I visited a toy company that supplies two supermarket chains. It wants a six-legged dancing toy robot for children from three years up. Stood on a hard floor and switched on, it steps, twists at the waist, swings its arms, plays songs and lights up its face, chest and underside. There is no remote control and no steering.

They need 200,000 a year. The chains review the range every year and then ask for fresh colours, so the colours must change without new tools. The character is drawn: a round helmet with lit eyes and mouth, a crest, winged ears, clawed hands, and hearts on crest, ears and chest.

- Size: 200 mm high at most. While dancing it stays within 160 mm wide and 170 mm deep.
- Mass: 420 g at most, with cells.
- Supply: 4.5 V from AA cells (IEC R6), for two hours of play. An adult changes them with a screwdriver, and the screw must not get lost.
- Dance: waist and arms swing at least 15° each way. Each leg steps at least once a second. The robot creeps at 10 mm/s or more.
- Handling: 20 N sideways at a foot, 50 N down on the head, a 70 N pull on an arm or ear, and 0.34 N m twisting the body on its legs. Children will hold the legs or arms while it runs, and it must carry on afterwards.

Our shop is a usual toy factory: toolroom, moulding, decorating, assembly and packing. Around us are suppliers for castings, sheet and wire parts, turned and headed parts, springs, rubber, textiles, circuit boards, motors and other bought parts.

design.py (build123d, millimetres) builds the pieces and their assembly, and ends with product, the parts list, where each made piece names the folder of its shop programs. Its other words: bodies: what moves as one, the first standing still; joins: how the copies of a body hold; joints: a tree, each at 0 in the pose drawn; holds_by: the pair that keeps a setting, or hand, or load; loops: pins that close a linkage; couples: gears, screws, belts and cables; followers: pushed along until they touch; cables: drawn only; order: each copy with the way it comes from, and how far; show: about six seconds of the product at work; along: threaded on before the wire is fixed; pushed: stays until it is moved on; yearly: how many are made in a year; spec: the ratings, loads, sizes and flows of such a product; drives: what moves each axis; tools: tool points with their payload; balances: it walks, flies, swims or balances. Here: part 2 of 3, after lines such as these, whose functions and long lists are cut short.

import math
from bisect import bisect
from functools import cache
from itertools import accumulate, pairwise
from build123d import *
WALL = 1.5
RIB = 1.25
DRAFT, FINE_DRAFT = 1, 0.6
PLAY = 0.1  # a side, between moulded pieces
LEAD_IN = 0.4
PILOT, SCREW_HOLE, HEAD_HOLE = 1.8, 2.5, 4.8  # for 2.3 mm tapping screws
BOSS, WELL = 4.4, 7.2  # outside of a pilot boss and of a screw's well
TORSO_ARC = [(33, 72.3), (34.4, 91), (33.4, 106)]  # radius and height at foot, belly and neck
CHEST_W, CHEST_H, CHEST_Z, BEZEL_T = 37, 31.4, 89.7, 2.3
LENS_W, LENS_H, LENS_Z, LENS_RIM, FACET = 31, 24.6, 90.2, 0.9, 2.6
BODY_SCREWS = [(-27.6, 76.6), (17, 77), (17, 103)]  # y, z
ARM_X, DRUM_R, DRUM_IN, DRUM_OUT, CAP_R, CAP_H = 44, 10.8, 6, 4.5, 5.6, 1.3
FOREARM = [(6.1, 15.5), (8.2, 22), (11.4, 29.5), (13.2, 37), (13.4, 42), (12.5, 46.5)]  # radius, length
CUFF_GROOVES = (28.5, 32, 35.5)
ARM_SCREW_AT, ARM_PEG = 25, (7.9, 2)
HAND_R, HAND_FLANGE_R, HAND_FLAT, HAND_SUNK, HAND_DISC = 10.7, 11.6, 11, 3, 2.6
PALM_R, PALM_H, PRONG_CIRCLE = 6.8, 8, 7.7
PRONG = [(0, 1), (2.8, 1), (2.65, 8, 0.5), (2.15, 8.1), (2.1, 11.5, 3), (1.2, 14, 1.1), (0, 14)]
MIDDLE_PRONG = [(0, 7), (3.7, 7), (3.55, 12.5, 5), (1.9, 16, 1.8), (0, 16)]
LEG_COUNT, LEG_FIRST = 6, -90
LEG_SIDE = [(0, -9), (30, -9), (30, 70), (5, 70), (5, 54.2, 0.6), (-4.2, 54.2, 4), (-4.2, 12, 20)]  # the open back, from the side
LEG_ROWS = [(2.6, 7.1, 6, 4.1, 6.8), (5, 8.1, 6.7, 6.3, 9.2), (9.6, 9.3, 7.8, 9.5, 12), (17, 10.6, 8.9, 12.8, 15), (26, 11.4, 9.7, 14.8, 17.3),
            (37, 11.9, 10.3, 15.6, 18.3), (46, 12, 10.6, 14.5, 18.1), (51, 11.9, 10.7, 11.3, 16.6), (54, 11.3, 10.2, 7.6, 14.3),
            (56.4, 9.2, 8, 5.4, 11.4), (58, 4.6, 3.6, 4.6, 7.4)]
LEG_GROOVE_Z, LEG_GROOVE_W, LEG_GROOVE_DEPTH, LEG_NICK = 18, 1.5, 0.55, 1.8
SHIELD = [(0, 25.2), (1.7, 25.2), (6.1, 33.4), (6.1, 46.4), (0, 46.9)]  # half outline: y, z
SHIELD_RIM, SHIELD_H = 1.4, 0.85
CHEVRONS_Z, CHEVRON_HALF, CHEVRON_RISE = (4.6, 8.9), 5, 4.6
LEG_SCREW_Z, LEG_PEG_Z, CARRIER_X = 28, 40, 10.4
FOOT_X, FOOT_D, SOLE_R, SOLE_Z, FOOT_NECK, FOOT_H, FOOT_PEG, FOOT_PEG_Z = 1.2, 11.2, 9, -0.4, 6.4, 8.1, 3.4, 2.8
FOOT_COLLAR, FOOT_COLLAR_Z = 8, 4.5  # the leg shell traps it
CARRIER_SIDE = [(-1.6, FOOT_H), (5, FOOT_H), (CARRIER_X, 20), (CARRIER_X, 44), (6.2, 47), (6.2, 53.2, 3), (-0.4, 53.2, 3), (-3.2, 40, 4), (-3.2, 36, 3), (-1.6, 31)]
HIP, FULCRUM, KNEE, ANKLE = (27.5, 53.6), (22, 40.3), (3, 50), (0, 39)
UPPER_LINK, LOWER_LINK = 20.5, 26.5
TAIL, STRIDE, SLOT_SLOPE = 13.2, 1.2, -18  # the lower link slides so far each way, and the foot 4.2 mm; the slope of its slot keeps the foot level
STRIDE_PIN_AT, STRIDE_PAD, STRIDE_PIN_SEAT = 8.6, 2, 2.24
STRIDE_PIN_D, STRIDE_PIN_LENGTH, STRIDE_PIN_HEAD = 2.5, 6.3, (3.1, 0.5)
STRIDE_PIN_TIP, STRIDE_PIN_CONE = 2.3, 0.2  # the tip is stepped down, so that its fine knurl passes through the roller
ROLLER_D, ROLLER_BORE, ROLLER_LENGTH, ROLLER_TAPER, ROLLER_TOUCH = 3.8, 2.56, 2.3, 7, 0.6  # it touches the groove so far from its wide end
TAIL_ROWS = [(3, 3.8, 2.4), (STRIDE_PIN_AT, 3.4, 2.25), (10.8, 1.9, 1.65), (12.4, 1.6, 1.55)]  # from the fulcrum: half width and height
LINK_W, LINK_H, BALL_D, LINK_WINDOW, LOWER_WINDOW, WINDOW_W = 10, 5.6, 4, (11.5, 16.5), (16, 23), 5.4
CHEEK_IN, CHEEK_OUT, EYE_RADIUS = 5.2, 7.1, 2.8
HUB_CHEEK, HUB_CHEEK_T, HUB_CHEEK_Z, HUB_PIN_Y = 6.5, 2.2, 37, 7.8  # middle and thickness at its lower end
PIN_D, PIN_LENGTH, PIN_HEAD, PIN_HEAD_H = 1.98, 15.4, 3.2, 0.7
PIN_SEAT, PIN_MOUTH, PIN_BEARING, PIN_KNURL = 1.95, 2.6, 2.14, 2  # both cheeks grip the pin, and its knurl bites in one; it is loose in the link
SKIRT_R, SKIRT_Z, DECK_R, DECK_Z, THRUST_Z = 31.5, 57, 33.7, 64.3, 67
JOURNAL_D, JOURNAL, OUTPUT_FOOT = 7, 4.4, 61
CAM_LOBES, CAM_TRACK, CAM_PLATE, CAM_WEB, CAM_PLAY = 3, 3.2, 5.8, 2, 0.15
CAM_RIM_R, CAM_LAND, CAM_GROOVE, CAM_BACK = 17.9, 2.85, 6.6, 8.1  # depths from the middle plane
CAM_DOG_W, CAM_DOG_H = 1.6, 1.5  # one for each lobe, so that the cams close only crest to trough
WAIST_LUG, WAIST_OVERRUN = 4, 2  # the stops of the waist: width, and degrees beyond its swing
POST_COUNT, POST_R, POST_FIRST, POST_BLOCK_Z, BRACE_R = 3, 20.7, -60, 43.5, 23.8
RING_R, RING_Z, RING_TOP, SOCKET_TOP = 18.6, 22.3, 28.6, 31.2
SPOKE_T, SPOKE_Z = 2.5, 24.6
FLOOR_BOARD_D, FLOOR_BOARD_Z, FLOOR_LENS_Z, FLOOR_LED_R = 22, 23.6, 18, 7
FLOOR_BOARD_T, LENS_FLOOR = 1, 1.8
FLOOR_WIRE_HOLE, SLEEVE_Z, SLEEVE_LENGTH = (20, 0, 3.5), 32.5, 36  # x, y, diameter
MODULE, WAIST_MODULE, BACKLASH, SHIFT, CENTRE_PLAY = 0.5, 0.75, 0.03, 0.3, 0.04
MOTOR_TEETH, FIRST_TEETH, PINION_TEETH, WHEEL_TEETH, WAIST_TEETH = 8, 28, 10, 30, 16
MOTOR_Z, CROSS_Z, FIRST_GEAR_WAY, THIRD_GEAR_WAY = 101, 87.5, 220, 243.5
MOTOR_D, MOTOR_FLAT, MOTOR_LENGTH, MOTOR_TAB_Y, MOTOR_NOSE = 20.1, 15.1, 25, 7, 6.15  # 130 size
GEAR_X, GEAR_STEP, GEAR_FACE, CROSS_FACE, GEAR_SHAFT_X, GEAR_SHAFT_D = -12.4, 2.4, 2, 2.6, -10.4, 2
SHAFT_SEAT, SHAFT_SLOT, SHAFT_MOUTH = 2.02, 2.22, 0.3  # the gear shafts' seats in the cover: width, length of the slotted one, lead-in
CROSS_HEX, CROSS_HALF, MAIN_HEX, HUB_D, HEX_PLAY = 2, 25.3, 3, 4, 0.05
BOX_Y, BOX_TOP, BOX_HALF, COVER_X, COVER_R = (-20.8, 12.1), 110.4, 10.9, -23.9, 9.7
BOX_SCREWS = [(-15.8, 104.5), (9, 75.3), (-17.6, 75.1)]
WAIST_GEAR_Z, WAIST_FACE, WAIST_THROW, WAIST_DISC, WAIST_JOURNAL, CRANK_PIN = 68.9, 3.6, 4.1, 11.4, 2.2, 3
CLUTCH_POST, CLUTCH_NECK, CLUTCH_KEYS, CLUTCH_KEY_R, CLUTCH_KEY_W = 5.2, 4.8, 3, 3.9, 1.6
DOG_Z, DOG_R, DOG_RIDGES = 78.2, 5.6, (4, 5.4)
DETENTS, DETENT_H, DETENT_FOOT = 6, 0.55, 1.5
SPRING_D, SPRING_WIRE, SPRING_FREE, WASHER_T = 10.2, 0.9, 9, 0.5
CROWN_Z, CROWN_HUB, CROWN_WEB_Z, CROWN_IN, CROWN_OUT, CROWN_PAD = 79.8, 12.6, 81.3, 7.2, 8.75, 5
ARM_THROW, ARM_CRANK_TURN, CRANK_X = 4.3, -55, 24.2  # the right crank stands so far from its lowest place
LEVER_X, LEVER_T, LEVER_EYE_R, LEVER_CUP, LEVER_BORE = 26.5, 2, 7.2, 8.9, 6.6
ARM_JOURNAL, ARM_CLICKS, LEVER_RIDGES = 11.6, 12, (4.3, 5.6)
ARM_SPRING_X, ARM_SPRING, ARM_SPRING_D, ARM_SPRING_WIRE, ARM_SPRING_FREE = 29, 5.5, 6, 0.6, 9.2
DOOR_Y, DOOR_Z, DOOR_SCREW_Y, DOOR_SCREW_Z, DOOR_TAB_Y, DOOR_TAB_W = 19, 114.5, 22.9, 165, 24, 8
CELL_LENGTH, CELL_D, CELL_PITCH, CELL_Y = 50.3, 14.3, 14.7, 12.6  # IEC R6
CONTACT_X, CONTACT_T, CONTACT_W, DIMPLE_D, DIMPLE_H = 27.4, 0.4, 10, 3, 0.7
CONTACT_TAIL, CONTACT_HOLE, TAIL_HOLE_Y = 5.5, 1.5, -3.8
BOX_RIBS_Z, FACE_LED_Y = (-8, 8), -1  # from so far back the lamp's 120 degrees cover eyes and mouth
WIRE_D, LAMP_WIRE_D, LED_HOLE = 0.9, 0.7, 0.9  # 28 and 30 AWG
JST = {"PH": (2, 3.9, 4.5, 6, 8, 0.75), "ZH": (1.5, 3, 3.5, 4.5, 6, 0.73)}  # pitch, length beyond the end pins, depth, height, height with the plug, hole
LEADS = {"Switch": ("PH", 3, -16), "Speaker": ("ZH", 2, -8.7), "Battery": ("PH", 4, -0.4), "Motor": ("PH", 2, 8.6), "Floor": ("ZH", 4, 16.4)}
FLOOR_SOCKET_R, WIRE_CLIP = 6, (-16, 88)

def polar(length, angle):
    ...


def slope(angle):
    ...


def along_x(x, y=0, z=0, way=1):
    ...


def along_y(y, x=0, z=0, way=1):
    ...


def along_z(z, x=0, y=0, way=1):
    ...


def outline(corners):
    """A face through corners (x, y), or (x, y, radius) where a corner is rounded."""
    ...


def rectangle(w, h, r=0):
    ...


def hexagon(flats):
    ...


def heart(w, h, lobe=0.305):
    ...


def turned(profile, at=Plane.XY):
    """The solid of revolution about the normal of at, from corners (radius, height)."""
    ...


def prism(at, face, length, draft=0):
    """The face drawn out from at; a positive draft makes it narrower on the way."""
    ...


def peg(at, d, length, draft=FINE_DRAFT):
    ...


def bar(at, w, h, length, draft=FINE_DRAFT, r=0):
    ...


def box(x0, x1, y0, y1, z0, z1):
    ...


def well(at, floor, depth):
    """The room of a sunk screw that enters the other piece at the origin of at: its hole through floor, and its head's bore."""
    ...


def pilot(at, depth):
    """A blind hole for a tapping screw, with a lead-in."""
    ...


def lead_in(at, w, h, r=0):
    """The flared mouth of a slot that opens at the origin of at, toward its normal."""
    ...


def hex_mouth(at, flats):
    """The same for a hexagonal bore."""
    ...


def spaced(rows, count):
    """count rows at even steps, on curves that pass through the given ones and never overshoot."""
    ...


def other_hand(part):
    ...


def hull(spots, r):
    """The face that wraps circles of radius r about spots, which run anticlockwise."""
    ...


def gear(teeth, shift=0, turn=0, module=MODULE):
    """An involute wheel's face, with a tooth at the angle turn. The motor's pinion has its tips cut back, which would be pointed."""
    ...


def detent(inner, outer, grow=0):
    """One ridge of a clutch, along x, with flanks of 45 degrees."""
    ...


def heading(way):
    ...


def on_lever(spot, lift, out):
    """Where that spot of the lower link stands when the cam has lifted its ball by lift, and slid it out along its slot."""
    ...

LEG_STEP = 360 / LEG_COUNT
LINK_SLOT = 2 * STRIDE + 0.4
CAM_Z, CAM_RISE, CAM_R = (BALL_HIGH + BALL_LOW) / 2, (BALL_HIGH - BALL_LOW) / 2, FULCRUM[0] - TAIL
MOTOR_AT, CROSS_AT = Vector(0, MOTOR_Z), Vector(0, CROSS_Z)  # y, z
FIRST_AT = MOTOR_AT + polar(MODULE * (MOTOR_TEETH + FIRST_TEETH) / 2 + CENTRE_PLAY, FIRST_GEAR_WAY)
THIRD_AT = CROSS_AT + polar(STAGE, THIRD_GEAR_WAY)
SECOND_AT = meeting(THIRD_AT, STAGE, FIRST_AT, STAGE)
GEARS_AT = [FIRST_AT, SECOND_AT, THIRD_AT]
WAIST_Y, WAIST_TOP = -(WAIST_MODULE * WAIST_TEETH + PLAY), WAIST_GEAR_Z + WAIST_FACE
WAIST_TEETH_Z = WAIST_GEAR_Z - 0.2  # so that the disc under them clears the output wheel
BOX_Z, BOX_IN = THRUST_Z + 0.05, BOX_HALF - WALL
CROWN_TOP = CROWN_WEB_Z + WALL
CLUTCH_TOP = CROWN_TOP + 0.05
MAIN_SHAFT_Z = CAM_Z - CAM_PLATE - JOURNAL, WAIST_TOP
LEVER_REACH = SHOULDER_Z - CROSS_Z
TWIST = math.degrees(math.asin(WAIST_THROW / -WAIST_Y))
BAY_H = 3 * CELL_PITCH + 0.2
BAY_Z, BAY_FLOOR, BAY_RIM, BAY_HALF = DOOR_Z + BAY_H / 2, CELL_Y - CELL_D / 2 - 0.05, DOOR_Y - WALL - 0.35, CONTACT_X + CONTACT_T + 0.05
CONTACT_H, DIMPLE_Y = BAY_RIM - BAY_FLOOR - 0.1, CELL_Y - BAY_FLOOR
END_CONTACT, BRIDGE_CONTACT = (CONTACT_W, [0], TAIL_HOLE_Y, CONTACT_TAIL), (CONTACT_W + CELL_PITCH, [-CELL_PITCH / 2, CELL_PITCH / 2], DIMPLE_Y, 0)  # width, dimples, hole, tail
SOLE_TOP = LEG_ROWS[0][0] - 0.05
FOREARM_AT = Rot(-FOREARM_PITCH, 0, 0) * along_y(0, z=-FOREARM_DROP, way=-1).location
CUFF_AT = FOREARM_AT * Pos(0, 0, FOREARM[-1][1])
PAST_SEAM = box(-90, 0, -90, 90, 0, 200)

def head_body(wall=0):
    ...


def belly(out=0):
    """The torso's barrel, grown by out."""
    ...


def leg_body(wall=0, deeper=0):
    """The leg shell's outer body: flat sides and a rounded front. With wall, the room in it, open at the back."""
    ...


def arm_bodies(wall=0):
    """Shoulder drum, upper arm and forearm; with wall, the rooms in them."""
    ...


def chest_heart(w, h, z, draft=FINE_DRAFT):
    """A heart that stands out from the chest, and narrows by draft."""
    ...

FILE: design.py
def make_chest_lens():
    with BuildPart() as lens:
        add([chest_heart(LENS_W - 0.2, LENS_H - 0.2, LENS_Z) & belly(BEZEL_T - 0.3), chest_heart(LENS_W + 2 * LENS_RIM - 0.2, LENS_H + 2 * LENS_RIM - 0.2, LENS_Z) & belly(1.18)])
        add(belly(0.1), mode=Mode.SUBTRACT)
        # Facets: a field of shallow pyramids in the back
        field, barrel, pits = heart(LENS_W - 3.4, LENS_H - 3.4), Edge.make_three_point_arc(*TORSO_ARC), []
        pit = Solid.make_loft([Pos(0, 0, -0.15) * rectangle(FACET - 0.1, FACET - 0.1).outer_wire(), Vertex(0, 0, 0.75)])
        for x, z in (((i + 0.5) * FACET, j * FACET) for i in range(-6, 6) for j in range(-5, 6)):
            if field.is_inside((x, z, 0)):
                r = barrel.arc_center.X + math.sqrt(barrel.radius ** 2 - (LENS_Z + z - barrel.arc_center.Y) ** 2)
                pits.append(Rot(0, 0, math.degrees(math.asin(x / r))) * along_y(-r - 0.1, z=LENS_Z + z, way=-1).location * pit)
        add(pits, mode=Mode.SUBTRACT)
    return lens.part


# ---- Arms, about the shoulder's axis, which is x; the seam lies at x = 0

def hand_flange(grow=0):
    with BuildSketch() as flange:
        Circle(HAND_FLANGE_R + grow)
        Rectangle(2 * (HAND_FLAT + grow), 3 * HAND_FLANGE_R, mode=Mode.INTERSECT)
    return flange.sketch


@cache
def arm_shell():
    """The left arm, hollow and not yet split."""
    girth = Edge.make_spline([(r, length) for r, length in FOREARM])
    radii = [girth.find_intersection_points(Axis((0, length, 0), (1, 0, 0)))[0] for length in CUFF_GROOVES]
    with BuildPart() as arm:
        add(arm_bodies())
        add(arm_bodies(WALL), mode=Mode.SUBTRACT)
        add([FOREARM_AT * Rot(0, 0, 90) * turned([(p.X - 0.35, p.Y), (p.X + 0.3, p.Y - 0.9), (p.X + 0.7, p.Y + 0.6)]) for p in radii], mode=Mode.SUBTRACT)
        add(CUFF_AT * Rot(0, 0, 90) * turned([(0, -7), (HAND_R - 0.6, -7), (HAND_R - 0.6, -HAND_SUNK), (HAND_R + PLAY, -HAND_SUNK), (HAND_R + PLAY, 3), (0, 3)]), mode=Mode.SUBTRACT)
        extrude(CUFF_AT * Pos(0, 0, -HAND_SUNK - PLAY) * hand_flange(PLAY), WALL + 2 * PLAY, mode=Mode.SUBTRACT)
    return arm.part


def arm_screw_seat(way):
    return along_x(0, *tuple((FOREARM_AT * Pos(0, 0, ARM_SCREW_AT)).position)[1:], way)


def make_left_outer_arm():
    """The shoulder's screw reaches through the inner half into its middle boss."""
    boss = along_x(WALL - DRUM_IN)
    with BuildPart() as half:
        add(arm_shell())
        split(bisect_by=Plane.YZ, keep=Keep.TOP)
        add([peg(arm_screw_seat(1), BOSS - 0.2, 12, -FINE_DRAFT) & arm_bodies(WALL / 2)[1], peg(along_x(0, *ARM_PEG), 3.8, 5, -FINE_DRAFT) & arm_bodies(WALL / 2)[0],
             peg(boss, BOSS, DRUM_IN + DRUM_OUT - 2 * WALL + 0.3, -FINE_DRAFT)])
        add([pilot(arm_screw_seat(1), 7), pilot(boss, 7.8), peg(along_x(-0.1, *ARM_PEG), 2, 2.6)], mode=Mode.SUBTRACT)
    return half.part


def make_left_inner_arm():
    """Its journal runs in the shell, with grooves in its end for the lever's ridges; the post inside carries the spring."""
    root, reach, post = along_x(-DRUM_IN, way=-1), ARM_X - DRUM_IN - LEVER_X - LEVER_T, ARM_X - DRUM_IN - ARM_SPRING_X
    with BuildPart() as journal:
        add(peg(Plane.XY, ARM_JOURNAL, reach, DRAFT))
        add(peg(Plane.XY, LEVER_CUP + 0.1, reach, -FINE_DRAFT), mode=Mode.SUBTRACT)
        with Locations(along_z(reach, way=-1)), PolarLocations(0, ARM_CLICKS):
            add(detent(LEVER_RIDGES[0], ARM_JOURNAL / 2, 0.05), mode=Mode.SUBTRACT)
    with BuildPart() as half:
        add(arm_shell())
        split(bisect_by=Plane.YZ, keep=Keep.BOTTOM)
        add([peg(arm_screw_seat(-1), WELL, 12, -FINE_DRAFT) & arm_bodies(WALL / 2)[1], peg(along_x(0, *ARM_PEG, -1), 3.4, DRUM_IN - 1, -FINE_DRAFT), peg(along_x(0, *ARM_PEG), 1.75, 2),
             root * journal.part, peg(root, BOSS + 0.1, post)])
        add([well(arm_screw_seat(-1), WALL, 14), peg(along_x(-DRUM_IN - post), SCREW_HOLE + 0.2, post + 2)], mode=Mode.SUBTRACT)
    return half.part


def make_right_outer_arm():
    return other_hand(make_left_outer_arm())


def make_right_inner_arm():
    return other_hand(make_left_inner_arm())


def make_hand():
    """Along z, from the cuff's mouth."""
    with BuildPart() as hand:
        extrude(Pos(0, 0, -HAND_SUNK) * hand_flange(), WALL)
        add(turned([(0, -2), (HAND_R, -2), (HAND_R - 0.1, HAND_DISC, 0.6), (PALM_R, HAND_DISC), (PALM_R - 0.15, PALM_H, 0.6), (0, PALM_H)]))
        add(turned(MIDDLE_PRONG))
        with PolarLocations(PRONG_CIRCLE, 3, -90):
            add(turned(PRONG))
        add(turned([(0, -4), (HAND_R - WALL, -4), (HAND_R - WALL - 0.1, HAND_DISC - WALL), (PALM_R - WALL - 0.3, HAND_DISC - WALL), (PALM_R - WALL - 0.45, PALM_H - WALL),
                    (2.2, PALM_H - WALL), (1.9, 13.6, 1.5), (0, 13.6)]), mode=Mode.SUBTRACT)
        with PolarLocations(PRONG_CIRCLE, 3, -90):
            add(peg(Plane.XY, 2, 9.5), mode=Mode.SUBTRACT)
    return hand.part


# ---- Legs

def mirrored(half):
    """A whole outline from the half that starts and ends on its middle line."""
    return outline(half + [(-c[0], *c[1:]) for c in half[-2:0:-1]])


def leg_groove():
    """The groove round the toe: a vee that follows the shell's section."""
    rings = []
    for up, out in ((-LEG_GROOVE_W / 2, 0.1), (-0.3, -LEG_GROOVE_DEPTH), (0.3, -LEG_GROOVE_DEPTH), (LEG_GROOVE_W / 2, 0.1)):
        _, back, edge, edge_x, front = min(spaced(LEG_ROWS, 600), key=lambda r: abs(r[0] - LEG_GROOVE_Z - up))
        x, z = LEG_SIDE[-1][0] - 1, LEG_GROOVE_Z + up
        corners = [(edge_x + out * 0.6, edge + out, z), (x, back + out, z), (x, -back - out, z), (edge_x + out * 0.6, -edge - out, z)]
        rings.append(Wire([*Wire.make_polygon(corners, close=False).edges(), Edge.make_three_point_arc(corners[3], (front + out, 0, z), corners[0])]))
    return box(x + 0.5, 20, -13, 13, LEG_GROOVE_Z - LEG_GROOVE_W / 2, z) - Solid.make_loft(rings, ruled=True)


def leg_side():
    """What the shell keeps of its body, seen from the side."""
    return prism(along_y(25, way=-1), outline(LEG_SIDE), 50)


def leg_notches():
    """For the foot's neck, and the nick where the toe's groove runs out of each side."""
    r = FOOT_NECK / 2 + 0.15
    return [prism(Plane.XY, outline([(FOOT_X + r, -r, r), (FOOT_X + r, r, r), (-7, r + 0.2), (-7, -r - 0.2)]), FOOT_H - 3),
            bar(along_x(LEG_SIDE[-1][0] + LEG_NICK, 0, LEG_GROOVE_Z, -1), 26, LEG_GROOVE_W + 0.2, LEG_NICK + 0.5, -3)]


def carrier_plan(half, low, high):
    return mirrored([(0, low), (half - 3.3, low), (half, 33), (half, high), (0, high)])


def carrier_room():
    floor = outline([(-6, 0), (1.5, 0), (3.3, FOOT_H + 0.5), (CARRIER_X - WALL, 20.4), (CARRIER_X - WALL, 43.5), (12, 43.5), (12, 60), (-6, 60)])
    return prism(along_x(FOOT_X - 5), carrier_plan(CHEEK_IN + 0.12, FOOT_H + WALL, 58), 18, FINE_DRAFT) & prism(along_y(15, way=-1), floor, 30)


def make_leg_shell():
    front = along_x(12)
    with BuildSketch() as shield:
        add(mirrored(SHIELD))
        offset(amount=-SHIELD_RIM, kind=Kind.INTERSECTION, mode=Mode.SUBTRACT)
    with BuildPart() as shell:
        add(leg_body())
        add(prism(front, shield.face(), 10) & leg_body(deeper=-SHIELD_H))
        chevrons = [prism(along_x(4), mirrored([(0, z), (CHEVRON_HALF, z + CHEVRON_RISE), (CHEVRON_HALF - 0.7, z + CHEVRON_RISE + 0.8), (0, z + 1.4)]), 14) for z in CHEVRONS_Z]
        add([*(c - leg_body(deeper=0.45) for c in chevrons), leg_groove()], mode=Mode.SUBTRACT)
        add(leg_body(WALL), mode=Mode.SUBTRACT)
        add(leg_side(), mode=Mode.INTERSECT)
        add(leg_notches(), mode=Mode.SUBTRACT)
        add([peg(along_x(CARRIER_X, 0, z), BOSS - 0.2, 9, -FINE_DRAFT) & leg_body(WALL / 2) for z in (LEG_SCREW_Z, LEG_PEG_Z)])
        add([pilot(along_x(CARRIER_X, 0, z), 5.8) for z in (LEG_SCREW_Z, LEG_PEG_Z)], mode=Mode.SUBTRACT)
    return shell.part


def pin_seat(pivot, face):
    """The closed hole of a pivot pin through both cheeks, with a lead-in at the face where the pin enters."""
    r, mouth = PIN_SEAT / 2, PIN_MOUTH / 2
    return turned([(0, -face - 0.1), (r, -face - 0.1), (r, face + r - mouth), (mouth + 0.1, face + 0.1), (0, face + 0.1)], along_y(0, *pivot))


def make_leg_carrier():
    """The channel inside the leg shell that takes both links and the foot."""
    with BuildPart() as carrier:
        for way, depth in ((1, 12), (-1, 5)):
            extrude(along_x(FOOT_X, way=way) * carrier_plan(CHEEK_OUT, FOOT_H, 56), depth, taper=FINE_DRAFT)
        extrude(along_y(15, way=-1) * outline([(x, z - (z == FOOT_H), *r) for x, z, *r in CARRIER_SIDE]), 30, mode=Mode.INTERSECT)
        add(carrier_room(), mode=Mode.SUBTRACT)
        add(turned([(0, FOOT_PEG_Z), (FOOT_PEG / 2 - 0.4, FOOT_PEG_Z), (FOOT_PEG / 2, FOOT_PEG_Z + 0.4), (FOOT_PEG / 2, FOOT_H + 0.5), (0, FOOT_H + 0.5)], along_z(0, FOOT_X)))
        add([*(pin_seat(pivot, CHEEK_OUT) for pivot in (KNEE, ANKLE)), peg(along_x(CARRIER_X - 2, 0, LEG_SCREW_Z), SCREW_HOLE, 3, 0)], mode=Mode.SUBTRACT)
        add(peg(along_x(CARRIER_X, 0, LEG_PEG_Z), PILOT - 0.15, 2.2))
    return carrier.part

def make_foot():
    """Hard and smooth: each foot moves only along its own radius, so the side feet skate as the toy shuffles."""
    r, top, neck, bore, floor = FOOT_D / 2, SOLE_TOP, FOOT_NECK / 2, FOOT_PEG / 2 - 0.04, FOOT_PEG_Z - 0.4
    sole = [(x, SOLE_Z + SOLE_R - math.sqrt(SOLE_R ** 2 - x * x)) for x in (0, r / 2, r - 0.1)]
    with BuildPart() as foot:
        with BuildSketch(Plane.XZ):
            with BuildLine():
                ThreePointArc(*sole)
                Polyline(sole[2], (r, top - 0.1), (neck, top), (neck, FOOT_COLLAR_Z), (FOOT_COLLAR / 2, FOOT_COLLAR_Z + 0.2), (FOOT_COLLAR / 2 - 0.1, FOOT_COLLAR_Z + 1.6),
                         (neck - 0.1, FOOT_H - 0.05), (bore + 0.3, FOOT_H), (bore, FOOT_H - 0.3), (bore, floor), (0, floor), sole[0])
            make_face()
        revolve(axis=Axis.Z)
    return foot.part


def link_eyes(length, slot=0):
    """A link's two holes, at 0 and length; the first may be a slot of that travel."""
    with BuildSketch(Plane.XZ) as eyes:
        with Locations((length, 0)):
            Circle(PIN_BEARING / 2)
        if slot:
            SlotCenterToCenter(slot, PIN_BEARING, rotation=SLOT_SLOPE)
        else:
            Circle(PIN_BEARING / 2)
    return eyes.sketch


def link_bar(length, slot=0):
    """A link's side, round its eyes."""
    with BuildSketch(Plane.XZ) as side:
        with Locations(((length - slot / 2) / 2, 0)):
            SlotCenterToCenter(length + slot / 2, LINK_H)
    return side.sketch - link_eyes(length, slot)


def link_pocket(x0, x1, w=LINK_W - 2 * WALL, depth=LINK_H - WALL):
    return bar(along_z(-LINK_H / 2, (x0 + x1) / 2), x1 - x0, w, depth, DRAFT, 0.6)


def make_upper_link():
    with BuildPart() as link:
        extrude(link_bar(UPPER_LINK), LINK_W / 2, both=True)
        add([link_pocket(LINK_H / 2, LINK_WINDOW[0] - WALL), link_pocket(*LINK_WINDOW, WINDOW_W, LINK_H)], mode=Mode.SUBTRACT)
    return link.part


def make_lower_link():
    """A sliding lever: the ball on its tail lifts the leg, and a roller below or above the tail makes it stride."""
    pads = [along_z(side * STRIDE_PAD, -STRIDE_PIN_AT, way=side) for side in (1, -1)]
    with BuildPart() as link:
        extrude(link_bar(LOWER_LINK, LINK_SLOT), LINK_W / 2, both=True)
        add(Solid.make_loft([Wire.make_ellipse(w, h, along_x(-x, way=-1)) for x, w, h in TAIL_ROWS], ruled=True))
        with Locations((-TAIL, 0, 0)):
            Sphere(BALL_D / 2, rotation=(0, 90, 0))
        add([*(peg(pad, ROLLER_D + 0.2, 1, -30) for pad in pads), peg(along_z(-LINK_H / 2, -STRIDE_PIN_AT), STRIDE_PIN_SEAT, LINK_H, 0)], mode=Mode.SUBTRACT)
        add([link_pocket((LINK_H + LINK_SLOT) / 2, LOWER_WINDOW[0] - WALL), link_pocket(*LOWER_WINDOW, WINDOW_W, LINK_H)], mode=Mode.SUBTRACT)
    return link.part


def pin_profile(d=PIN_D, length=PIN_LENGTH, head=PIN_HEAD, head_h=PIN_HEAD_H):
    r, edge = d / 2, round(head_h / 3, 2)
    return [(0, -length), (r - 0.25, -length), (r, LEAD_IN - length), (r, 0), (head / 2, 0), (head / 2, head_h - edge), (head / 2 - edge, head_h), (0, head_h)]


def stride_pin_profile():
    tip, head = pin_profile(STRIDE_PIN_TIP, STRIDE_PIN_LENGTH)[:3], pin_profile(STRIDE_PIN_D, STRIDE_PIN_LENGTH, *STRIDE_PIN_HEAD)[3:]
    step = -ROLLER_LENGTH - PLAY
    return [*tip, (STRIDE_PIN_TIP / 2, step), (STRIDE_PIN_D / 2, step + STRIDE_PIN_CONE), *head]


def make_stride_pin():
    """Knurled at its tip, which is pressed into the lower link as far as the step; its head keeps the roller."""
    with BuildPart() as pin:
        revolve(Plane.XZ * outline(stride_pin_profile()), Axis.Z)
    return pin.part


def roller_radius(z):
    return ROLLER_D / 2 - z * slope(ROLLER_TAPER)


def roller_profile():
    return [(ROLLER_BORE / 2, 0), (roller_radius(0), 0), (roller_radius(ROLLER_LENGTH), ROLLER_LENGTH), (ROLLER_BORE / 2, ROLLER_LENGTH)]


def make_stride_roller():
    """It tapers as much as the link tilts, and so always bears at its wide end, next to the link."""
    with BuildPart() as roller:
        revolve(Plane.XZ * outline(roller_profile()), Axis.Z)
    return roller.part


def make_pivot_pin():
    """Knurled under its head, where it is pressed into the cheek."""
    with BuildPart() as pin:
        revolve(Plane.XZ * outline(pin_profile()), Axis.Z)
    return pin.part


# ---- Hub and underside

def hub_moulding():
    """The deck that the body turns on, with a pair of cheeks for each leg, three posts for the ring and two stops for the waist.
    A post's block or a web ties each cheek to its neighbour."""
    top, e = DECK_Z + WALL, EYE_RADIUS
    cheek = outline([(FULCRUM[0] - e - 0.3, top - 0.5), (FULCRUM[0] - e, FULCRUM[1] - e, e - 0.1), (FULCRUM[0] + e, FULCRUM[1] - e, e - 0.1), (FULCRUM[0] + e + 0.4, HIP[1] - 7),
                     (HIP[0] + e, HIP[1] - e, 3), (HIP[0] + e + 0.15, top - 0.5)])
    thin, thick = HUB_CHEEK_T / 2, HUB_CHEEK_T / 2 + (top - HUB_CHEEK_Z) * slope(FINE_DRAFT)
    wedge = prism(along_x(0, HUB_CHEEK), outline([(-thin, HUB_CHEEK_Z), (thin, HUB_CHEEK_Z), (thick, top), (-thick, top)]), DECK_R)
    block = [(POST_R - 2.35, -3.1), (BRACE_R, -6.4), (BRACE_R, 6.4), (POST_R - 2.35, 3.1)]
    web = [(BRACE_R - RIB, -5.7), (BRACE_R, -6.4), (BRACE_R, 6.4), (BRACE_R - RIB, 5.7)]
    neck, lug = CAM_Z + CAM_PLATE + 0.25, WAIST_LUG / 2
    flank = lug + 2.4 * slope(TWIST + WAIST_OVERRUN)
    with BuildPart() as hub:
        add(turned([(0, THRUST_Z), (5.2, THRUST_Z), (5.2, top), (DECK_R, top, 0.4), (DECK_R, DECK_Z), (SKIRT_R, DECK_Z), (SKIRT_R - 0.1, SKIRT_Z), (SKIRT_R - WALL, SKIRT_Z),
                    (SKIRT_R - WALL - 0.1, DECK_Z), (5.2, DECK_Z), (5, neck), (0, neck)]))
        left = prism(along_y(10, way=-1), cheek, 10) & wedge
        with PolarLocations(0, LEG_COUNT, LEG_FIRST):
            add([left, left.mirror(Plane.XZ)])
        with PolarLocations(0, 2, LEG_FIRST):
            add(prism(along_z(top - 0.5), outline([(DECK_R - 2.9, -flank), (DECK_R - 0.5, -lug), (DECK_R - 0.5, lug), (DECK_R - 2.9, flank)]), 2.3, FINE_DRAFT))
        with PolarLocations(0, POST_COUNT, POST_FIRST):
            add([prism(along_z(POST_BLOCK_Z), outline(block), DECK_Z - POST_BLOCK_Z + 0.5, -FINE_DRAFT), peg(along_z(POST_BLOCK_Z, POST_R, way=-1), BOSS + 0.2, POST_BLOCK_Z - RING_TOP)])
        with PolarLocations(0, POST_COUNT, POST_FIRST + LEG_STEP):
            add(prism(along_z(POST_BLOCK_Z), outline(web), DECK_Z - POST_BLOCK_Z + 0.5, -FINE_DRAFT))
        with PolarLocations(0, POST_COUNT, POST_FIRST):
            add([prism(along_z(top, way=-1), outline([(POST_R - 1.3, -2.05), (POST_R + 1.9, -4), (POST_R + 1.9, 4), (POST_R - 1.3, 2.05)]), top - POST_BLOCK_Z - WALL, FINE_DRAFT),
                 pilot(along_z(RING_TOP, POST_R), 9)], mode=Mode.SUBTRACT)
        bore, waist = JOURNAL_D / 2 + 0.08, SKIRT_Z
        add([turned([(0, neck), (bore + 0.4, neck), (bore + 0.1, neck + 0.3), (bore, waist), (bore + 0.1, THRUST_Z - 0.3), (bore + 0.4, THRUST_Z), (0, THRUST_Z)]),
             prism(along_z(DECK_Z - 1, 0, WAIST_Y), rectangle(CRANK_PIN + 2 * PLAY, 2 * WAIST_THROW + CRANK_PIN + 0.6, 1.5), 4),
             peg(along_z(DECK_Z - 1, *FLOOR_WIRE_HOLE[:2]), FLOOR_WIRE_HOLE[2], 4, 0)], mode=Mode.SUBTRACT)
    return hub.part


def make_hub():
    """The pins' holes point six ways, and are drilled in a jig."""
    with BuildPart() as hub:
        add(hub_moulding())
        with PolarLocations(0, LEG_COUNT, LEG_FIRST):
            add([pin_seat(pivot, HUB_PIN_Y) for pivot in (HIP, FULCRUM)], mode=Mode.SUBTRACT)
    return hub.part


def cam_track(r, rise, reach):
    """At radius r, the line that lies reach under a wave of that rise."""
    spots = []
    for k in range(72):
        a = math.radians(5 * k)
        lean = math.atan(-rise * CAM_LOBES * math.sin(CAM_LOBES * a) / r)
        spots.append(polar(r, math.degrees(a + reach * math.sin(lean) / r)) + (0, 0, rise * math.cos(CAM_LOBES * a) - reach * math.cos(lean)))
    return Edge.make_spline(spots, periodic=True, parameters=list(range(73)))


def stride_path(way, a):
    """Where a roller touches the groove of the lower (way 1) or upper (-1) cam, at that angle of the cam."""
    phase = polar(way, CAM_LOBES * a)
    return polar(on_lever((-STRIDE_PIN_AT, -way * (STRIDE_PAD + ROLLER_TOUCH)), CAM_RISE * phase.X, STRIDE * phase.Y).X, a)


def stride_line(way, side, z, more=0):
    """The outer (side 1) or inner (-1) wall of the rollers' groove, moved out by more."""
    half = roller_radius(ROLLER_TOUCH) + PLAY + (STRIDE_PAD + ROLLER_TOUCH + z) * slope(FINE_DRAFT) + more
    spots = [stride_path(way, a) + polar(side * half, heading(stride_path(way, a + 1) - stride_path(way, a - 1)) - 90) + (0, 0, z) for a in range(0, 360, 5)]
    return Wire([Edge.make_spline(spots, periodic=True, parameters=list(range(73)))])


def leg_cam(way):
    """One of two discs, from their middle plane. The balls of all legs run between their three-lobed tracks; the groove round the track
    takes the rollers of three legs, a quarter of a step out of phase with the lift. Its lands follow the tails, so that the rollers bear close to them."""
    inner, outer, j, web = CAM_R - CAM_TRACK / 2, CAM_R + CAM_TRACK / 2, JOURNAL_D / 2, CAM_WEB - CAM_PLATE
    walls = [Solid.make_loft([stride_line(way, side, z) for z in (-CAM_GROOVE, 0.1)], ruled=True) for side in (1, -1)]
    waves = [cam_track(r, CAM_RISE, BALL_D / 2 + CAM_PLAY) for r in (inner - 0.4, outer)]
    waves += [cam_track(r, CAM_RISE * (FULCRUM[0] - r) / TAIL, CAM_LAND + more) for r, more in ((outer + 1.6, 0), (CAM_RIM_R + 0.5, 0.25))]
    with BuildPart() as cam:
        add(turned([(0, -CAM_BACK), (CAM_RIM_R, -CAM_BACK), (CAM_RIM_R - 0.09, 0), (inner + 0.04, 0), (inner, web), (0, web)]))
        for near, far in pairwise(waves):
            add(Solid.extrude(Face.make_surface_from_curves(near, far), (0, 0, 6)), mode=Mode.SUBTRACT)
        add([walls[0] - walls[1], Solid.make_loft([stride_line(way, -1, -CAM_BACK - 0.1, RIB), stride_line(way, -1, -CAM_PLATE, RIB + 0.02)], ruled=True)], mode=Mode.SUBTRACT)
        add(turned([(0, -CAM_PLATE - JOURNAL), (j - 0.35, -CAM_PLATE - JOURNAL), (j - 0.04, 0.3 - CAM_PLATE - JOURNAL), (j, -CAM_PLATE), (j - 0.07, 0), (0, 0)]))
        if way > 0:
            with PolarLocations(j / 2, CAM_LOBES):
                add(bar(Plane.XY, j - 0.5, CAM_DOG_W, CAM_DOG_H, 3))
        else:
            with PolarLocations(j / 2 + 0.5, CAM_LOBES, 180 / CAM_LOBES):
                add(bar(along_z(0, way=-1), j, CAM_DOG_W + PLAY, CAM_DOG_H + 0.2, 3), mode=Mode.SUBTRACT)
        extrude(Pos(0, 0, 2) * hexagon(MAIN_HEX + HEX_PLAY), -15, mode=Mode.SUBTRACT)
        add(hex_mouth(along_z(-CAM_PLATE - JOURNAL, way=-1), MAIN_HEX + HEX_PLAY), mode=Mode.SUBTRACT)
    return cam.part


def make_lower_cam():
    """It draws the front feet inward while they stand."""
    return leg_cam(1)


def make_upper_cam():
    """It pushes the rear feet outward while they stand."""
    return leg_cam(-1)


def make_lower_ring():
    """The ring on the hub's posts. Its spokes carry the leg cam's step bearing and the floor light."""
    step, cup = MAIN_SHAFT_Z[0], JOURNAL_D / 2 + PLAY
    with BuildPart() as ring:
        add(turned([(RING_R - WALL + 0.1, RING_Z), (RING_R - 0.1, RING_Z, 0.4), (RING_R, RING_TOP), (RING_R - WALL, RING_TOP)]))
        add(turned([(0, FLOOR_BOARD_Z), (BOSS / 2, FLOOR_BOARD_Z), (BOSS / 2 + 0.06, RING_TOP), (cup + WALL, RING_TOP), (cup + WALL - 0.08, step + JOURNAL - 0.3),
                    (cup + 0.05, step + JOURNAL - 0.3), (cup, step), (0, step)]))
        with PolarLocations(0, POST_COUNT, POST_FIRST):
            add([turned([(0, RING_Z), (WELL / 2, RING_Z, 0.4), (WELL / 2 + 0.1, RING_TOP), (WELL / 2, SOCKET_TOP, 0.4), (0, SOCKET_TOP)], along_z(0, POST_R)),
                 bar(along_z(RING_TOP, (cup + POST_R - 2) / 2), POST_R - 2.8 - cup, SPOKE_T, SOCKET_TOP - RING_TOP - 0.1),
                 bar(along_z(RING_TOP, (POST_R - 1.4) / 2, way=-1), POST_R - 4, SPOKE_T, RING_TOP - SPOKE_Z)])
        with PolarLocations(0, POST_COUNT, POST_FIRST):
            add([well(along_z(RING_TOP, POST_R, way=-1), WALL, 8), peg(along_z(RING_TOP, POST_R), BOSS + 0.05, 4, -DRAFT)], mode=Mode.SUBTRACT)
        add(pilot(along_z(FLOOR_BOARD_Z), step - FLOOR_BOARD_Z + 1), mode=Mode.SUBTRACT)
    return ring.part


def make_floor_lens():
    """A shallow dome with two rings of lenslets, which throw the rays."""
    r, seat = RING_R - WALL - 0.2, FLOOR_BOARD_Z - FLOOR_BOARD_T
    with BuildPart() as lens:
        add(turned([(0, FLOOR_LENS_Z), (8, FLOOR_LENS_Z, 14), (r, RING_Z - 1.2, 1.2), (r + 0.05, RING_Z + 2), (r - 1.2, RING_Z + 2), (r - 1.25, RING_Z - 0.3),
                    (7.8, FLOOR_LENS_Z + 1.3, 13), (WELL / 2 + 0.05, FLOOR_LENS_Z + 1.3), (WELL / 2, seat), (0, seat)]))
        for radius, count, z in ((7, 9, FLOOR_LENS_Z + 0.1), (12.4, 15, FLOOR_LENS_Z + 1.7)):
            with Locations((0, 0, z + 1.15)), PolarLocations(radius, count):
                add(Solid.make_cone(1.9, 0.3, 1.5, Plane.XY.offset(-0.75)))
        add(well(along_z(seat, way=-1), LENS_FLOOR, 6), mode=Mode.SUBTRACT)
    return lens.part


def socket_pins(lead):
    """Along the row, from its middle."""
    series, ways, _ = LEADS[lead]
    return [(k - (ways - 1) / 2) * JST[series][0] for k in range(ways)]


def make_floor_board():
    with BuildPart() as board:
        with BuildSketch():
            Circle(FLOOR_BOARD_D / 2)
            Circle(SCREW_HOLE / 2, mode=Mode.SUBTRACT)
            with Locations([(FLOOR_SOCKET_R, y) for y in socket_pins("Floor")]):
                Circle(JST["ZH"][-1] / 2, mode=Mode.SUBTRACT)
        extrude(amount=FLOOR_BOARD_T)
    return board.part



def gearbox_outline(wall=0):
    return Pos(sum(BOX_Y) / 2, (BOX_Z + BOX_TOP) / 2) * rectangle(BOX_Y[1] - BOX_Y[0] - 2 * wall, BOX_TOP - BOX_Z - 2 * wall, 2.5 - wall)


def floor_bearings():
    return [peg(along_z(BOX_Z - 1, 0, y), d + 2 * PLAY, 3, 0) for y, d in ((0, JOURNAL_D), (WAIST_Y, WAIST_DISC))]


@cache
def gearbox_half():
    """What both halves share: the tray, half of each bearing for the main shaft and the waist wheel, and a pad that holds the crown up in mesh."""
    with BuildPart() as half:
        extrude(along_x(0) * gearbox_outline(), BOX_HALF, taper=FINE_DRAFT)
        extrude(along_x(0) * gearbox_outline(WALL), BOX_IN, taper=FINE_DRAFT, mode=Mode.SUBTRACT)
        shelves = (sum(BOX_Y) / 2, BOX_Y[1] - BOX_Y[0] - WALL, CROWN_WEB_Z - 1), ((BOX_Y[0] + 1 + WAIST_Y + 4) / 2, WAIST_Y + 3 - BOX_Y[0], WAIST_TOP + 1.05)
        add([bar(along_x(0, y, z), w, WALL, BOX_IN + 0.5, -FINE_DRAFT) for y, w, z in shelves])
        add(bar(along_x(CROWN_HUB / 2 + 0.4, 0, CROWN_WEB_Z - 0.52), CROWN_PAD, 1, BOX_IN - CROWN_HUB / 2, 0))
        add([peg(along_x(0, y, z), BOSS + 0.3, BOX_IN + 0.5, -FINE_DRAFT) for y, z in BOX_SCREWS])
        add([*floor_bearings(), peg(along_z(WAIST_TOP, 0, WAIST_Y), HUB_D + 2 * PLAY, 3, 0), peg(along_z(CROWN_Z - 1), CROWN_HUB + 2 * PLAY, 4, 0)], mode=Mode.SUBTRACT)
    return half.part


def make_left_gearbox():
    """With the motor's cup, two ears for the body screws, and a fork that keeps the floor light's wires off the crank."""
    back, cup = MOTOR_LENGTH - BOX_IN + PLAY, along_x(BOX_IN - 1, 0, MOTOR_Z)
    with BuildPart() as half:
        add(gearbox_half())
        add([bar(cup.offset(1), MOTOR_D + 2 * WALL + 0.4, MOTOR_FLAT + 2 * WALL + 0.1, back + WALL - BOX_IN, r=4), peg(along_x(BOX_IN, 0, CROSS_Z), HUB_D + 3, CRANK_X - BOX_IN - 0.2)])
        add([bar(along_x(BOX_HALF, WIRE_CLIP[0] + side * (LAMP_WIRE_D + RIB / 2), WIRE_CLIP[1]), RIB, 4, 4.5) for side in (1, -1)])
        for y, z in BODY_SCREWS[1:]:
            extrude(along_x(BOX_IN, y, z) * outline([(BOX_Y[1] - y - 0.6, -3), (3, -3, 2.9), (3, 3, 2.9), (BOX_Y[1] - y - 0.6, 3)]), WALL)
        add([bar(cup, MOTOR_D + 0.4, MOTOR_FLAT + 0.35, back - BOX_IN + 1, r=2.5), bar(cup, 2 * MOTOR_TAB_Y + 3, 10.4, 12, 0, 1),
             turned([(0, 0), (HUB_D / 2 + 0.04, 0), (HUB_D / 2 + 0.04, BOX_HALF), (HUB_D / 2 + 0.2, CRANK_X), (0, CRANK_X)], along_x(0, 0, CROSS_Z)),
             *(pilot(along_x(0, y, z), BOX_IN) for y, z in BOX_SCREWS),
             *(peg(along_x(0, y, z), SCREW_HOLE, 12, 0) for y, z in BODY_SCREWS[1:])], mode=Mode.SUBTRACT)
    return half.part


def gear_x(k):
    """The inner face of the k-th wheel of the spur train."""
    return GEAR_X - k * GEAR_STEP


def make_right_gearbox():
    """It carries the motor's nose and the inner ends of the gear shafts; a finger reaches across to keep the cross pinion in place."""
    with BuildPart() as half:
        add(gearbox_half())
        add([peg(along_x(BOX_HALF, at.X, at.Y), HUB_D, -gear_x(k) - BOX_HALF - 0.2) for k, at in enumerate(GEARS_AT)])
        add(bar(along_x(BOX_IN + 0.3, 0, CROSS_Z + HUB_D / 2 + 1.1, -1), HUB_D, 1.8, 2 * BOX_IN - CROSS_FACE - 0.1))
        add([peg(along_x(BOX_IN - 1, 0, MOTOR_Z), MOTOR_NOSE + 0.05, 4, 0), peg(along_x(BOX_IN - 1, 0, CROSS_Z), HUB_D + 0.16, 4, 0),
             *(peg(along_x(-GEAR_SHAFT_X, at.X, at.Y), GEAR_SHAFT_D, 8, draft) for at, draft in zip(GEARS_AT, (0, -DRAFT, 0))),
             *(peg(along_x(-0.1, y, z), SCREW_HOLE, BOX_HALF + 1, -FINE_DRAFT) for y, z in BOX_SCREWS)], mode=Mode.SUBTRACT)
    return other_hand(half.part)


def make_gear_cover():
    """The third gear shaft locates it, and the first clocks it in a slot that points at the third. The second is held at its tips, and may lean in its two drafted seats."""
    spots, depth = [CROSS_AT, MOTOR_AT - (0, 4), *GEARS_AT], -COVER_X - BOX_HALF
    noses, floor = [GEAR_STEP + GEAR_FACE + 0.5 - gear_x(k) for k in range(len(GEARS_AT))], 14.1 - GEAR_SHAFT_X
    with BuildPart() as cover:
        extrude(along_x(BOX_HALF) * gearbox_outline(0.12), WALL)
        extrude(along_x(BOX_HALF) * hull(spots, COVER_R), depth, taper=FINE_DRAFT)
        extrude(along_x(BOX_HALF) * hull(spots, COVER_R - 1.3), depth - 1.4, taper=FINE_DRAFT, mode=Mode.SUBTRACT)
        for at, nose, r in zip(GEARS_AT, noses, (HUB_D / 2 + PLAY, HUB_D / 2 + PLAY, HUB_D / 2)):
            add(turned([(0, nose), (r - 0.06, nose), (r, -COVER_X), (r, 1.5 - COVER_X, 0.4), (0, 1.5 - COVER_X)], along_x(0, at.X, at.Y)))
        with BuildSketch(along_x(floor, FIRST_AT.X, FIRST_AT.Y)):
            SlotOverall(SHAFT_SLOT, SHAFT_SEAT, rotation=heading(THIRD_AT - FIRST_AT))
        extrude(amount=-8, mode=Mode.SUBTRACT)
        add([peg(along_x(0, 0, CROSS_Z), HUB_D + 0.16, 30, 0), *(peg(along_x(floor, at.X, at.Y, -1), SHAFT_SEAT, 8, draft) for at, draft in ((SECOND_AT, -DRAFT), (THIRD_AT, 0))),
             *(peg(along_x(0, y, z), SCREW_HOLE, 14, 0) for y, z in BOX_SCREWS)], mode=Mode.SUBTRACT)
        ends = cover.faces().filter_by(Axis.X).filter_by_position(Axis.X, noses[0] - PLAY, noses[-1] + PLAY)
        chamfer([edge for end in ends for edge in end.inner_wires()[0].edges()], SHAFT_MOUTH)
    return other_hand(cover.part)


def cluster(teeth):
    """A wheel with its pinion, loose on a 2 mm shaft."""
    with BuildPart() as wheel:
        extrude(gear(teeth, -SHIFT), GEAR_FACE)
        extrude(gear(PINION_TEETH, SHIFT), GEAR_STEP + GEAR_FACE + 0.3)
        add(peg(Plane.XY, GEAR_SHAFT_D + 0.1, 6, 0), mode=Mode.SUBTRACT)
    return wheel.part


def make_motor_pinion():
    with BuildPart() as pinion:
        extrude(gear(MOTOR_TEETH, SHIFT), 3.6)
        add(peg(Plane.XY, 1.96, 4, 0), mode=Mode.SUBTRACT)
    return pinion.part


def make_first_gear():
    return cluster(FIRST_TEETH)


def make_cluster_gear():
    return cluster(WHEEL_TEETH)


def make_cross_wheel():
    """It slides onto the shaft, and the cover keeps it there; its long hub runs in the right gearbox half."""
    hub = -gear_x(3) - BOX_IN
    with BuildPart() as wheel:
        extrude(gear(WHEEL_TEETH, -SHIFT), CROSS_FACE)
        add(peg(along_z(0, way=-1), HUB_D + 0.1, hub))
        extrude(hexagon(CROSS_HEX + HEX_PLAY), 12, both=True, mode=Mode.SUBTRACT)
        add(hex_mouth(along_z(-hub, way=-1), CROSS_HEX + HEX_PLAY), mode=Mode.SUBTRACT)
    return wheel.part


def make_cross_pinion():
    """Of zinc, for the clutch's full torque; it is pressed onto the bare shaft, on which the waist of its bore bites. As it sits, one tooth points at the crown."""
    with BuildPart() as pinion:
        extrude(gear(PINION_TEETH, SHIFT, -90 - ARM_CRANK_TURN), -CROSS_FACE)
        add(peg(Plane.XY, HUB_D, 4.5))
        for way in (1, -1):
            extrude(along_z(0, way=way) * hexagon(CROSS_HEX - 0.03), 5, taper=-FINE_DRAFT, mode=Mode.SUBTRACT)
        add(hex_mouth(along_z(-CROSS_FACE, way=-1), CROSS_HEX), mode=Mode.SUBTRACT)
    return pinion.part


def hex_shaft(flats, length):
    with BuildPart() as shaft:
        extrude(hexagon(flats), length)
    return shaft.part


def make_cross_shaft():
    return hex_shaft(CROSS_HEX, 2 * CROSS_HALF)


def make_main_shaft():
    return hex_shaft(MAIN_HEX, round(MAIN_SHAFT_Z[1] - MAIN_SHAFT_Z[0] - 0.3, 1))


def make_arm_crank():
    """Its bore is blind, so that the two cranks trap the shaft, and the levers trap the cranks. A jig presses both on at once, half a turn apart."""
    end = LEVER_X + LEVER_T - CRANK_X
    with BuildPart() as crank:
        extrude(outline([(-3.2, 3.2, 3.1), (-2.2, -ARM_THROW - 2.1, 2), (2.2, -ARM_THROW - 2.1, 2), (3.2, 3.2, 3.1)]), GEAR_FACE)
        add([peg(along_z(0, way=-1), HUB_D, 1.7), turned([(0, 1), (CRANK_PIN / 2, 1), (CRANK_PIN / 2, end - LEAD_IN), (CRANK_PIN / 2 - LEAD_IN, end), (0, end)], along_z(0, 0, -ARM_THROW))])
        extrude(Pos(0, 0, CROSS_HALF - CRANK_X + 0.05) * hexagon(CROSS_HEX - 0.05), -4, mode=Mode.SUBTRACT)
        add(hex_mouth(along_z(-1.7, way=-1), CROSS_HEX - 0.05), mode=Mode.SUBTRACT)
    return crank.part


def make_shoulder_lever():
    """Along z from its inner face: the slotted arm, the ridges that drive the robot's arm, and the cup for the spring."""
    r, slot, floor = LEVER_EYE_R, CRANK_PIN + 2 * PLAY, ARM_SPRING_X + ARM_SPRING - LEVER_X
    tip = -LEVER_REACH - ARM_THROW - slot / 2 - 2
    with BuildPart() as lever:
        extrude(outline([(-r - 1.5, r, r), (-3.4, tip, 3.2), (3.4, tip, 3.2), (r + 1.5, r, r)]), LEVER_T)
        add(peg(along_z(LEVER_T), LEVER_CUP + 0.05, floor + WALL - LEVER_T))
        with Locations((0, 0, LEVER_T)), PolarLocations(0, DETENTS):
            add(detent(*LEVER_RIDGES))
        extrude(Pos(0, -LEVER_REACH) * rectangle(slot, 2 * ARM_THROW + slot + 0.4, 1.5), LEVER_T, mode=Mode.SUBTRACT)
        add([lead_in(along_z(0, 0, -LEVER_REACH, -1), slot, 2 * ARM_THROW + slot + 0.4, 1.5), peg(Plane.XY, LEVER_BORE, floor), peg(along_z(floor), BOSS + 0.3, WALL, 0)], mode=Mode.SUBTRACT)
    return lever.part


def clutch_keys(grow=0):
    """The section on which the dog slides: keys far from the axis, so that their friction can't lock it."""
    with BuildSketch() as keys:
        Circle(CLUTCH_POST / 2 + grow)
        with PolarLocations((CLUTCH_KEY_R + grow) / 2, CLUTCH_KEYS):
            Rectangle(CLUTCH_KEY_R + grow, CLUTCH_KEY_W + 2 * grow)
    return keys.sketch


def make_output_wheel():
    """Drives the main shaft and the waist wheel, and carries the clutch."""
    j, foot = JOURNAL_D / 2, OUTPUT_FOOT
    with BuildPart() as wheel:
        extrude(Pos(0, 0, WAIST_GEAR_Z) * gear(WAIST_TEETH, 0, -360 / CAM_LOBES, WAIST_MODULE), WAIST_FACE)
        add(turned([(0, foot), (j - 0.4, foot), (j - 0.08, foot + 0.3), (j, WAIST_GEAR_Z), (0, WAIST_GEAR_Z)]))
        extrude(Pos(0, 0, WAIST_TOP) * clutch_keys(0.05), CROWN_Z - WAIST_TOP - 0.2, taper=FINE_DRAFT)
        add(peg(along_z(CROWN_Z - 0.3), CLUTCH_NECK, CLUTCH_TOP - CROWN_Z + 0.3))
        extrude(Pos(0, 0, foot) * hexagon(MAIN_HEX + 0.3), WAIST_TOP - foot, taper=FINE_DRAFT, mode=Mode.SUBTRACT)
        add(pilot(along_z(CLUTCH_TOP, way=-1), 9), mode=Mode.SUBTRACT)
    return wheel.part


def make_clutch_dog():
    """Slides on the output wheel's keys; its ridges ride out of the crown gear when the legs or the waist are held."""
    with BuildPart() as dog:
        add(peg(Plane.XY, 2 * DOG_R, CROWN_Z - DOG_Z, 0))
        with Locations((0, 0, CROWN_Z - DOG_Z)), PolarLocations(0, DETENTS, 30):
            add(detent(*DOG_RIDGES))
        extrude(clutch_keys(PLAY), 3, mode=Mode.SUBTRACT)
    return dog.part


def crown_tooth(r):
    """The section of a crown tooth at radius r: the rack that the pinion would roll on there."""
    roll, pitch = r * PINION_TEETH / WHEEL_TEETH, MODULE * PINION_TEETH / 2
    pressure = math.acos(pitch * math.cos(math.radians(20)) / roll)
    share = (math.pi / 2 + 2 * SHIFT * slope(20)) / PINION_TEETH + slope(20) - math.radians(20) - math.tan(pressure) + pressure
    half = lambda depth: roll * (math.pi / PINION_TEETH - share) - BACKLASH + (depth - roll) * math.tan(pressure)
    tip, root = pitch - MODULE * (0.85 - SHIFT), pitch + MODULE * (1.25 + SHIFT)
    return Wire.make_polygon([(r, side * min(half(depth), 0.47 * math.pi * 2 * r / WHEEL_TEETH), CROSS_Z - depth) for side, depth in ((-1, root + 0.05), (1, root + 0.05), (1, tip), (-1, tip))])

def make_crown_gear():
    root = CROSS_Z - MODULE * (PINION_TEETH / 2 + 1.25 + SHIFT)
    with BuildPart() as crown:
        revolve(Plane.XZ * outline([(CLUTCH_NECK / 2 + PLAY, CROWN_Z), (CROWN_HUB / 2, CROWN_Z), (CROWN_HUB / 2, CROWN_WEB_Z), (CROWN_OUT + PLAY, CROWN_WEB_Z), (CROWN_OUT + PLAY, root),
                                    (CROWN_IN - PLAY, root), (CROWN_IN - PLAY, CROWN_TOP), (CLUTCH_NECK / 2 + PLAY, CROWN_TOP)]), Axis.Z)
        with PolarLocations(0, WHEEL_TEETH, 180 / WHEEL_TEETH):
            add(Solid.make_loft([crown_tooth(CROWN_IN), crown_tooth(CROWN_OUT)], ruled=True))
        with Locations((0, 0, CROWN_Z)), PolarLocations(0, DETENTS, 0):
            add(detent(*DOG_RIDGES, 0.05), mode=Mode.SUBTRACT)
    return crown.part


def make_waist_wheel():
    """Its disc runs in the gearbox floor, and its pin in the hub's slot."""
    with BuildPart() as wheel:
        extrude(Pos(0, 0, WAIST_TEETH_Z) * gear(WAIST_TEETH, 0, 180 / WAIST_TEETH, WAIST_MODULE), WAIST_TOP - WAIST_TEETH_Z)
        add([peg(along_z(WAIST_TEETH_Z, way=-1), WAIST_DISC, WAIST_TEETH_Z - BOX_Z - 0.1, 0), peg(along_z(WAIST_TOP), HUB_D, WAIST_JOURNAL, 0),
             turned([(0, DECK_Z - 0.4), (CRANK_PIN / 2 - 0.03, DECK_Z - 0.4, 0.3), (CRANK_PIN / 2, BOX_Z + 0.5), (0, BOX_Z + 0.5)], along_z(0, 0, -WAIST_THROW))])
        add(turned([(0, BOX_Z), (2.3, BOX_Z), (2.2, WAIST_TOP - WALL), (0, WAIST_TOP - WALL)]), mode=Mode.SUBTRACT)
    return wheel.part


def coil(d, wire, length):
    with BuildPart() as spring:
        with BuildSketch():
            Circle(d / 2)
            Circle(d / 2 - wire, mode=Mode.SUBTRACT)
        extrude(amount=length)
    return spring.part


def make_clutch_spring():
    return coil(SPRING_D, SPRING_WIRE, DOG_Z - WAIST_TOP)


def make_shoulder_spring():
    return coil(ARM_SPRING_D, ARM_SPRING_WIRE, ARM_SPRING)


# ---- Battery box and door

def make_battery_box():
    """About the bay's middle. The contacts stand behind keepers at its ends, and the shells shut them in."""
    floor, depth = along_y(BAY_FLOOR), BAY_RIM - BAY_FLOOR
    with BuildPart() as tray:
        add(bar(floor.offset(-WALL), 2 * (BAY_HALF + WALL) - 0.1, BAY_H + 2 * WALL - 0.3, depth + WALL, -FINE_DRAFT, 2.2))
        add(bar(floor, 2 * BAY_HALF, BAY_H - 0.1, depth + 1, -0.55, 0.6), mode=Mode.SUBTRACT)
        add([bar(along_y(BAY_FLOOR, 0, z), 2 * CONTACT_X - 12, 1.3, 3.6, 3) for z in (-CELL_PITCH / 2, CELL_PITCH / 2)])
        for side in (1, -1):
            single, pair = side * CELL_PITCH, -side * CELL_PITCH / 2
            edges = [(single, CONTACT_W), (pair, CONTACT_W + CELL_PITCH)]
            add([bar(along_y(BAY_FLOOR, side * (CONTACT_X + 0.1), z), 2.2, w, depth, 0.5) for z, w in ((side * CELL_PITCH / 2, CELL_PITCH - CONTACT_W + 2.2), (side * (BAY_H / 2 - 1.3), 4), (-side * (BAY_H / 2 - 1.3), 4))])
            add([*(bar(along_y(BAY_FLOOR, side * (CONTACT_X + CONTACT_T / 2), z), CONTACT_T + PLAY, w + PLAY, depth + 1, -0.55) for z, w in edges),
                 bar(along_y(BAY_FLOOR - 2, side * (CONTACT_X + CONTACT_T / 2 - 0.2), single), 1, 3.8, 2.1, 0)], mode=Mode.SUBTRACT)
        # The lug for the door's screw, and the socket of the face lamp with a slit for its wires
        lug, seat = DOOR_SCREW_Z - BAY_Z, DOOR_SCREW_Y - WASHER_T
        add([prism(along_y(BAY_RIM, z=lug, way=-1), outline([(-4, BAY_H / 2 - lug + 0.8), (4, BAY_H / 2 - lug + 0.8), (2.8, 3, 2.4), (-2.8, 3, 2.4)]), WALL),
             turned([(0, seat - 7.3), (BOSS / 2, seat - 7.3), (BOSS / 2, BAY_RIM), (BOSS / 2 - 0.07, seat), (0, seat)], along_y(0, z=lug)),
             peg(along_y(BAY_FLOOR - WALL, way=-1), 8.6, BAY_FLOOR - WALL - FACE_LED_Y + 1.5)])
        add([pilot(along_y(seat, z=lug, way=-1), 6.3),
             turned([(0, WALL - BAY_FLOOR), (2.3, WALL - BAY_FLOOR), (2.45, -FACE_LED_Y), (2.95, -FACE_LED_Y), (2.95, 2 - FACE_LED_Y), (0, 2 - FACE_LED_Y)], along_y(0, way=-1)),
             bar(along_y(BAY_FLOOR - WALL - 1, z=-3, way=-1), 3.6, 4, 16, -FINE_DRAFT)], mode=Mode.SUBTRACT)
    return tray.part


def door_room():
    return prism(along_x(-60), outline([(DOOR_Y + PLAY, DOOR_Z + PLAY), (60, DOOR_Z + PLAY + 0.45), (60, 190), (DOOR_Y + PLAY, 190)]), 120)


def make_battery_door():
    """The back of the helmet. Its tab hooks into the shells' ledge, and two ribs hold the cells."""
    seat = along_y(DOOR_SCREW_Y, 0, DOOR_SCREW_Z)
    with BuildPart() as half:
        add(head_body())
        add(head_body(WALL), mode=Mode.SUBTRACT)
        ribs = [bar(along_y(CELL_Y + CELL_D / 2 + 0.3, 13, BAY_Z), RIB, 2 * CELL_PITCH + 6, 24, -FINE_DRAFT), peg(seat, WELL, 16, -FINE_DRAFT),
                bar(along_y(DOOR_TAB_Y, 0, DOOR_Z + 0.7), DOOR_TAB_W, 2, 14, -FINE_DRAFT)]
        add([rib & head_body(WALL / 2) for rib in ribs])
        add(door_room() - PAST_SEAM, mode=Mode.INTERSECT)
    with BuildPart() as door:
        add(half.part)
        mirror(about=Plane.YZ)
        add(bar(along_y(DOOR_TAB_Y, 0, DOOR_Z - 0.6), DOOR_TAB_W - 0.4, 3.6, WALL, 0))
        add(well(seat, WALL, 20), mode=Mode.SUBTRACT)
    return door.part


def contact_corners(width, tail):
    w, leg = width / 2, [(-1.5, 0, 0.3), (-1.5, -tail, 0.8), (1.5, -tail, 0.8), (1.5, 0, 0.3)] if tail else []
    return [(-w, 0, 0.5), *leg, (w, 0, 0.5), (w, CONTACT_H, 0.5), (-w, CONTACT_H, 0.5)]


def contact(width, dimples, hole, tail):
    """A flat contact: x across the cells, y up from the bay's floor, z toward the cell. A dimple meets a cell's cap or centres a spring."""
    with BuildPart() as plate:
        extrude(outline(contact_corners(width, tail)), CONTACT_T)
        with Locations([(x, DIMPLE_Y) for x in dimples]):
            add(Solid.make_cone(DIMPLE_D / 2 + DIMPLE_H, DIMPLE_D / 2, DIMPLE_H, along_z(CONTACT_T)))
            add(Solid.make_cone(DIMPLE_D / 2 + DIMPLE_H, DIMPLE_D / 2, DIMPLE_H), mode=Mode.SUBTRACT)
        add(peg(along_z(0, 0, hole), CONTACT_HOLE, 1, 0), mode=Mode.SUBTRACT)
    return plate.part


def make_end_contact():
    return contact(*END_CONTACT)


def make_bridge_contact():
    return contact(*BRIDGE_CONTACT)
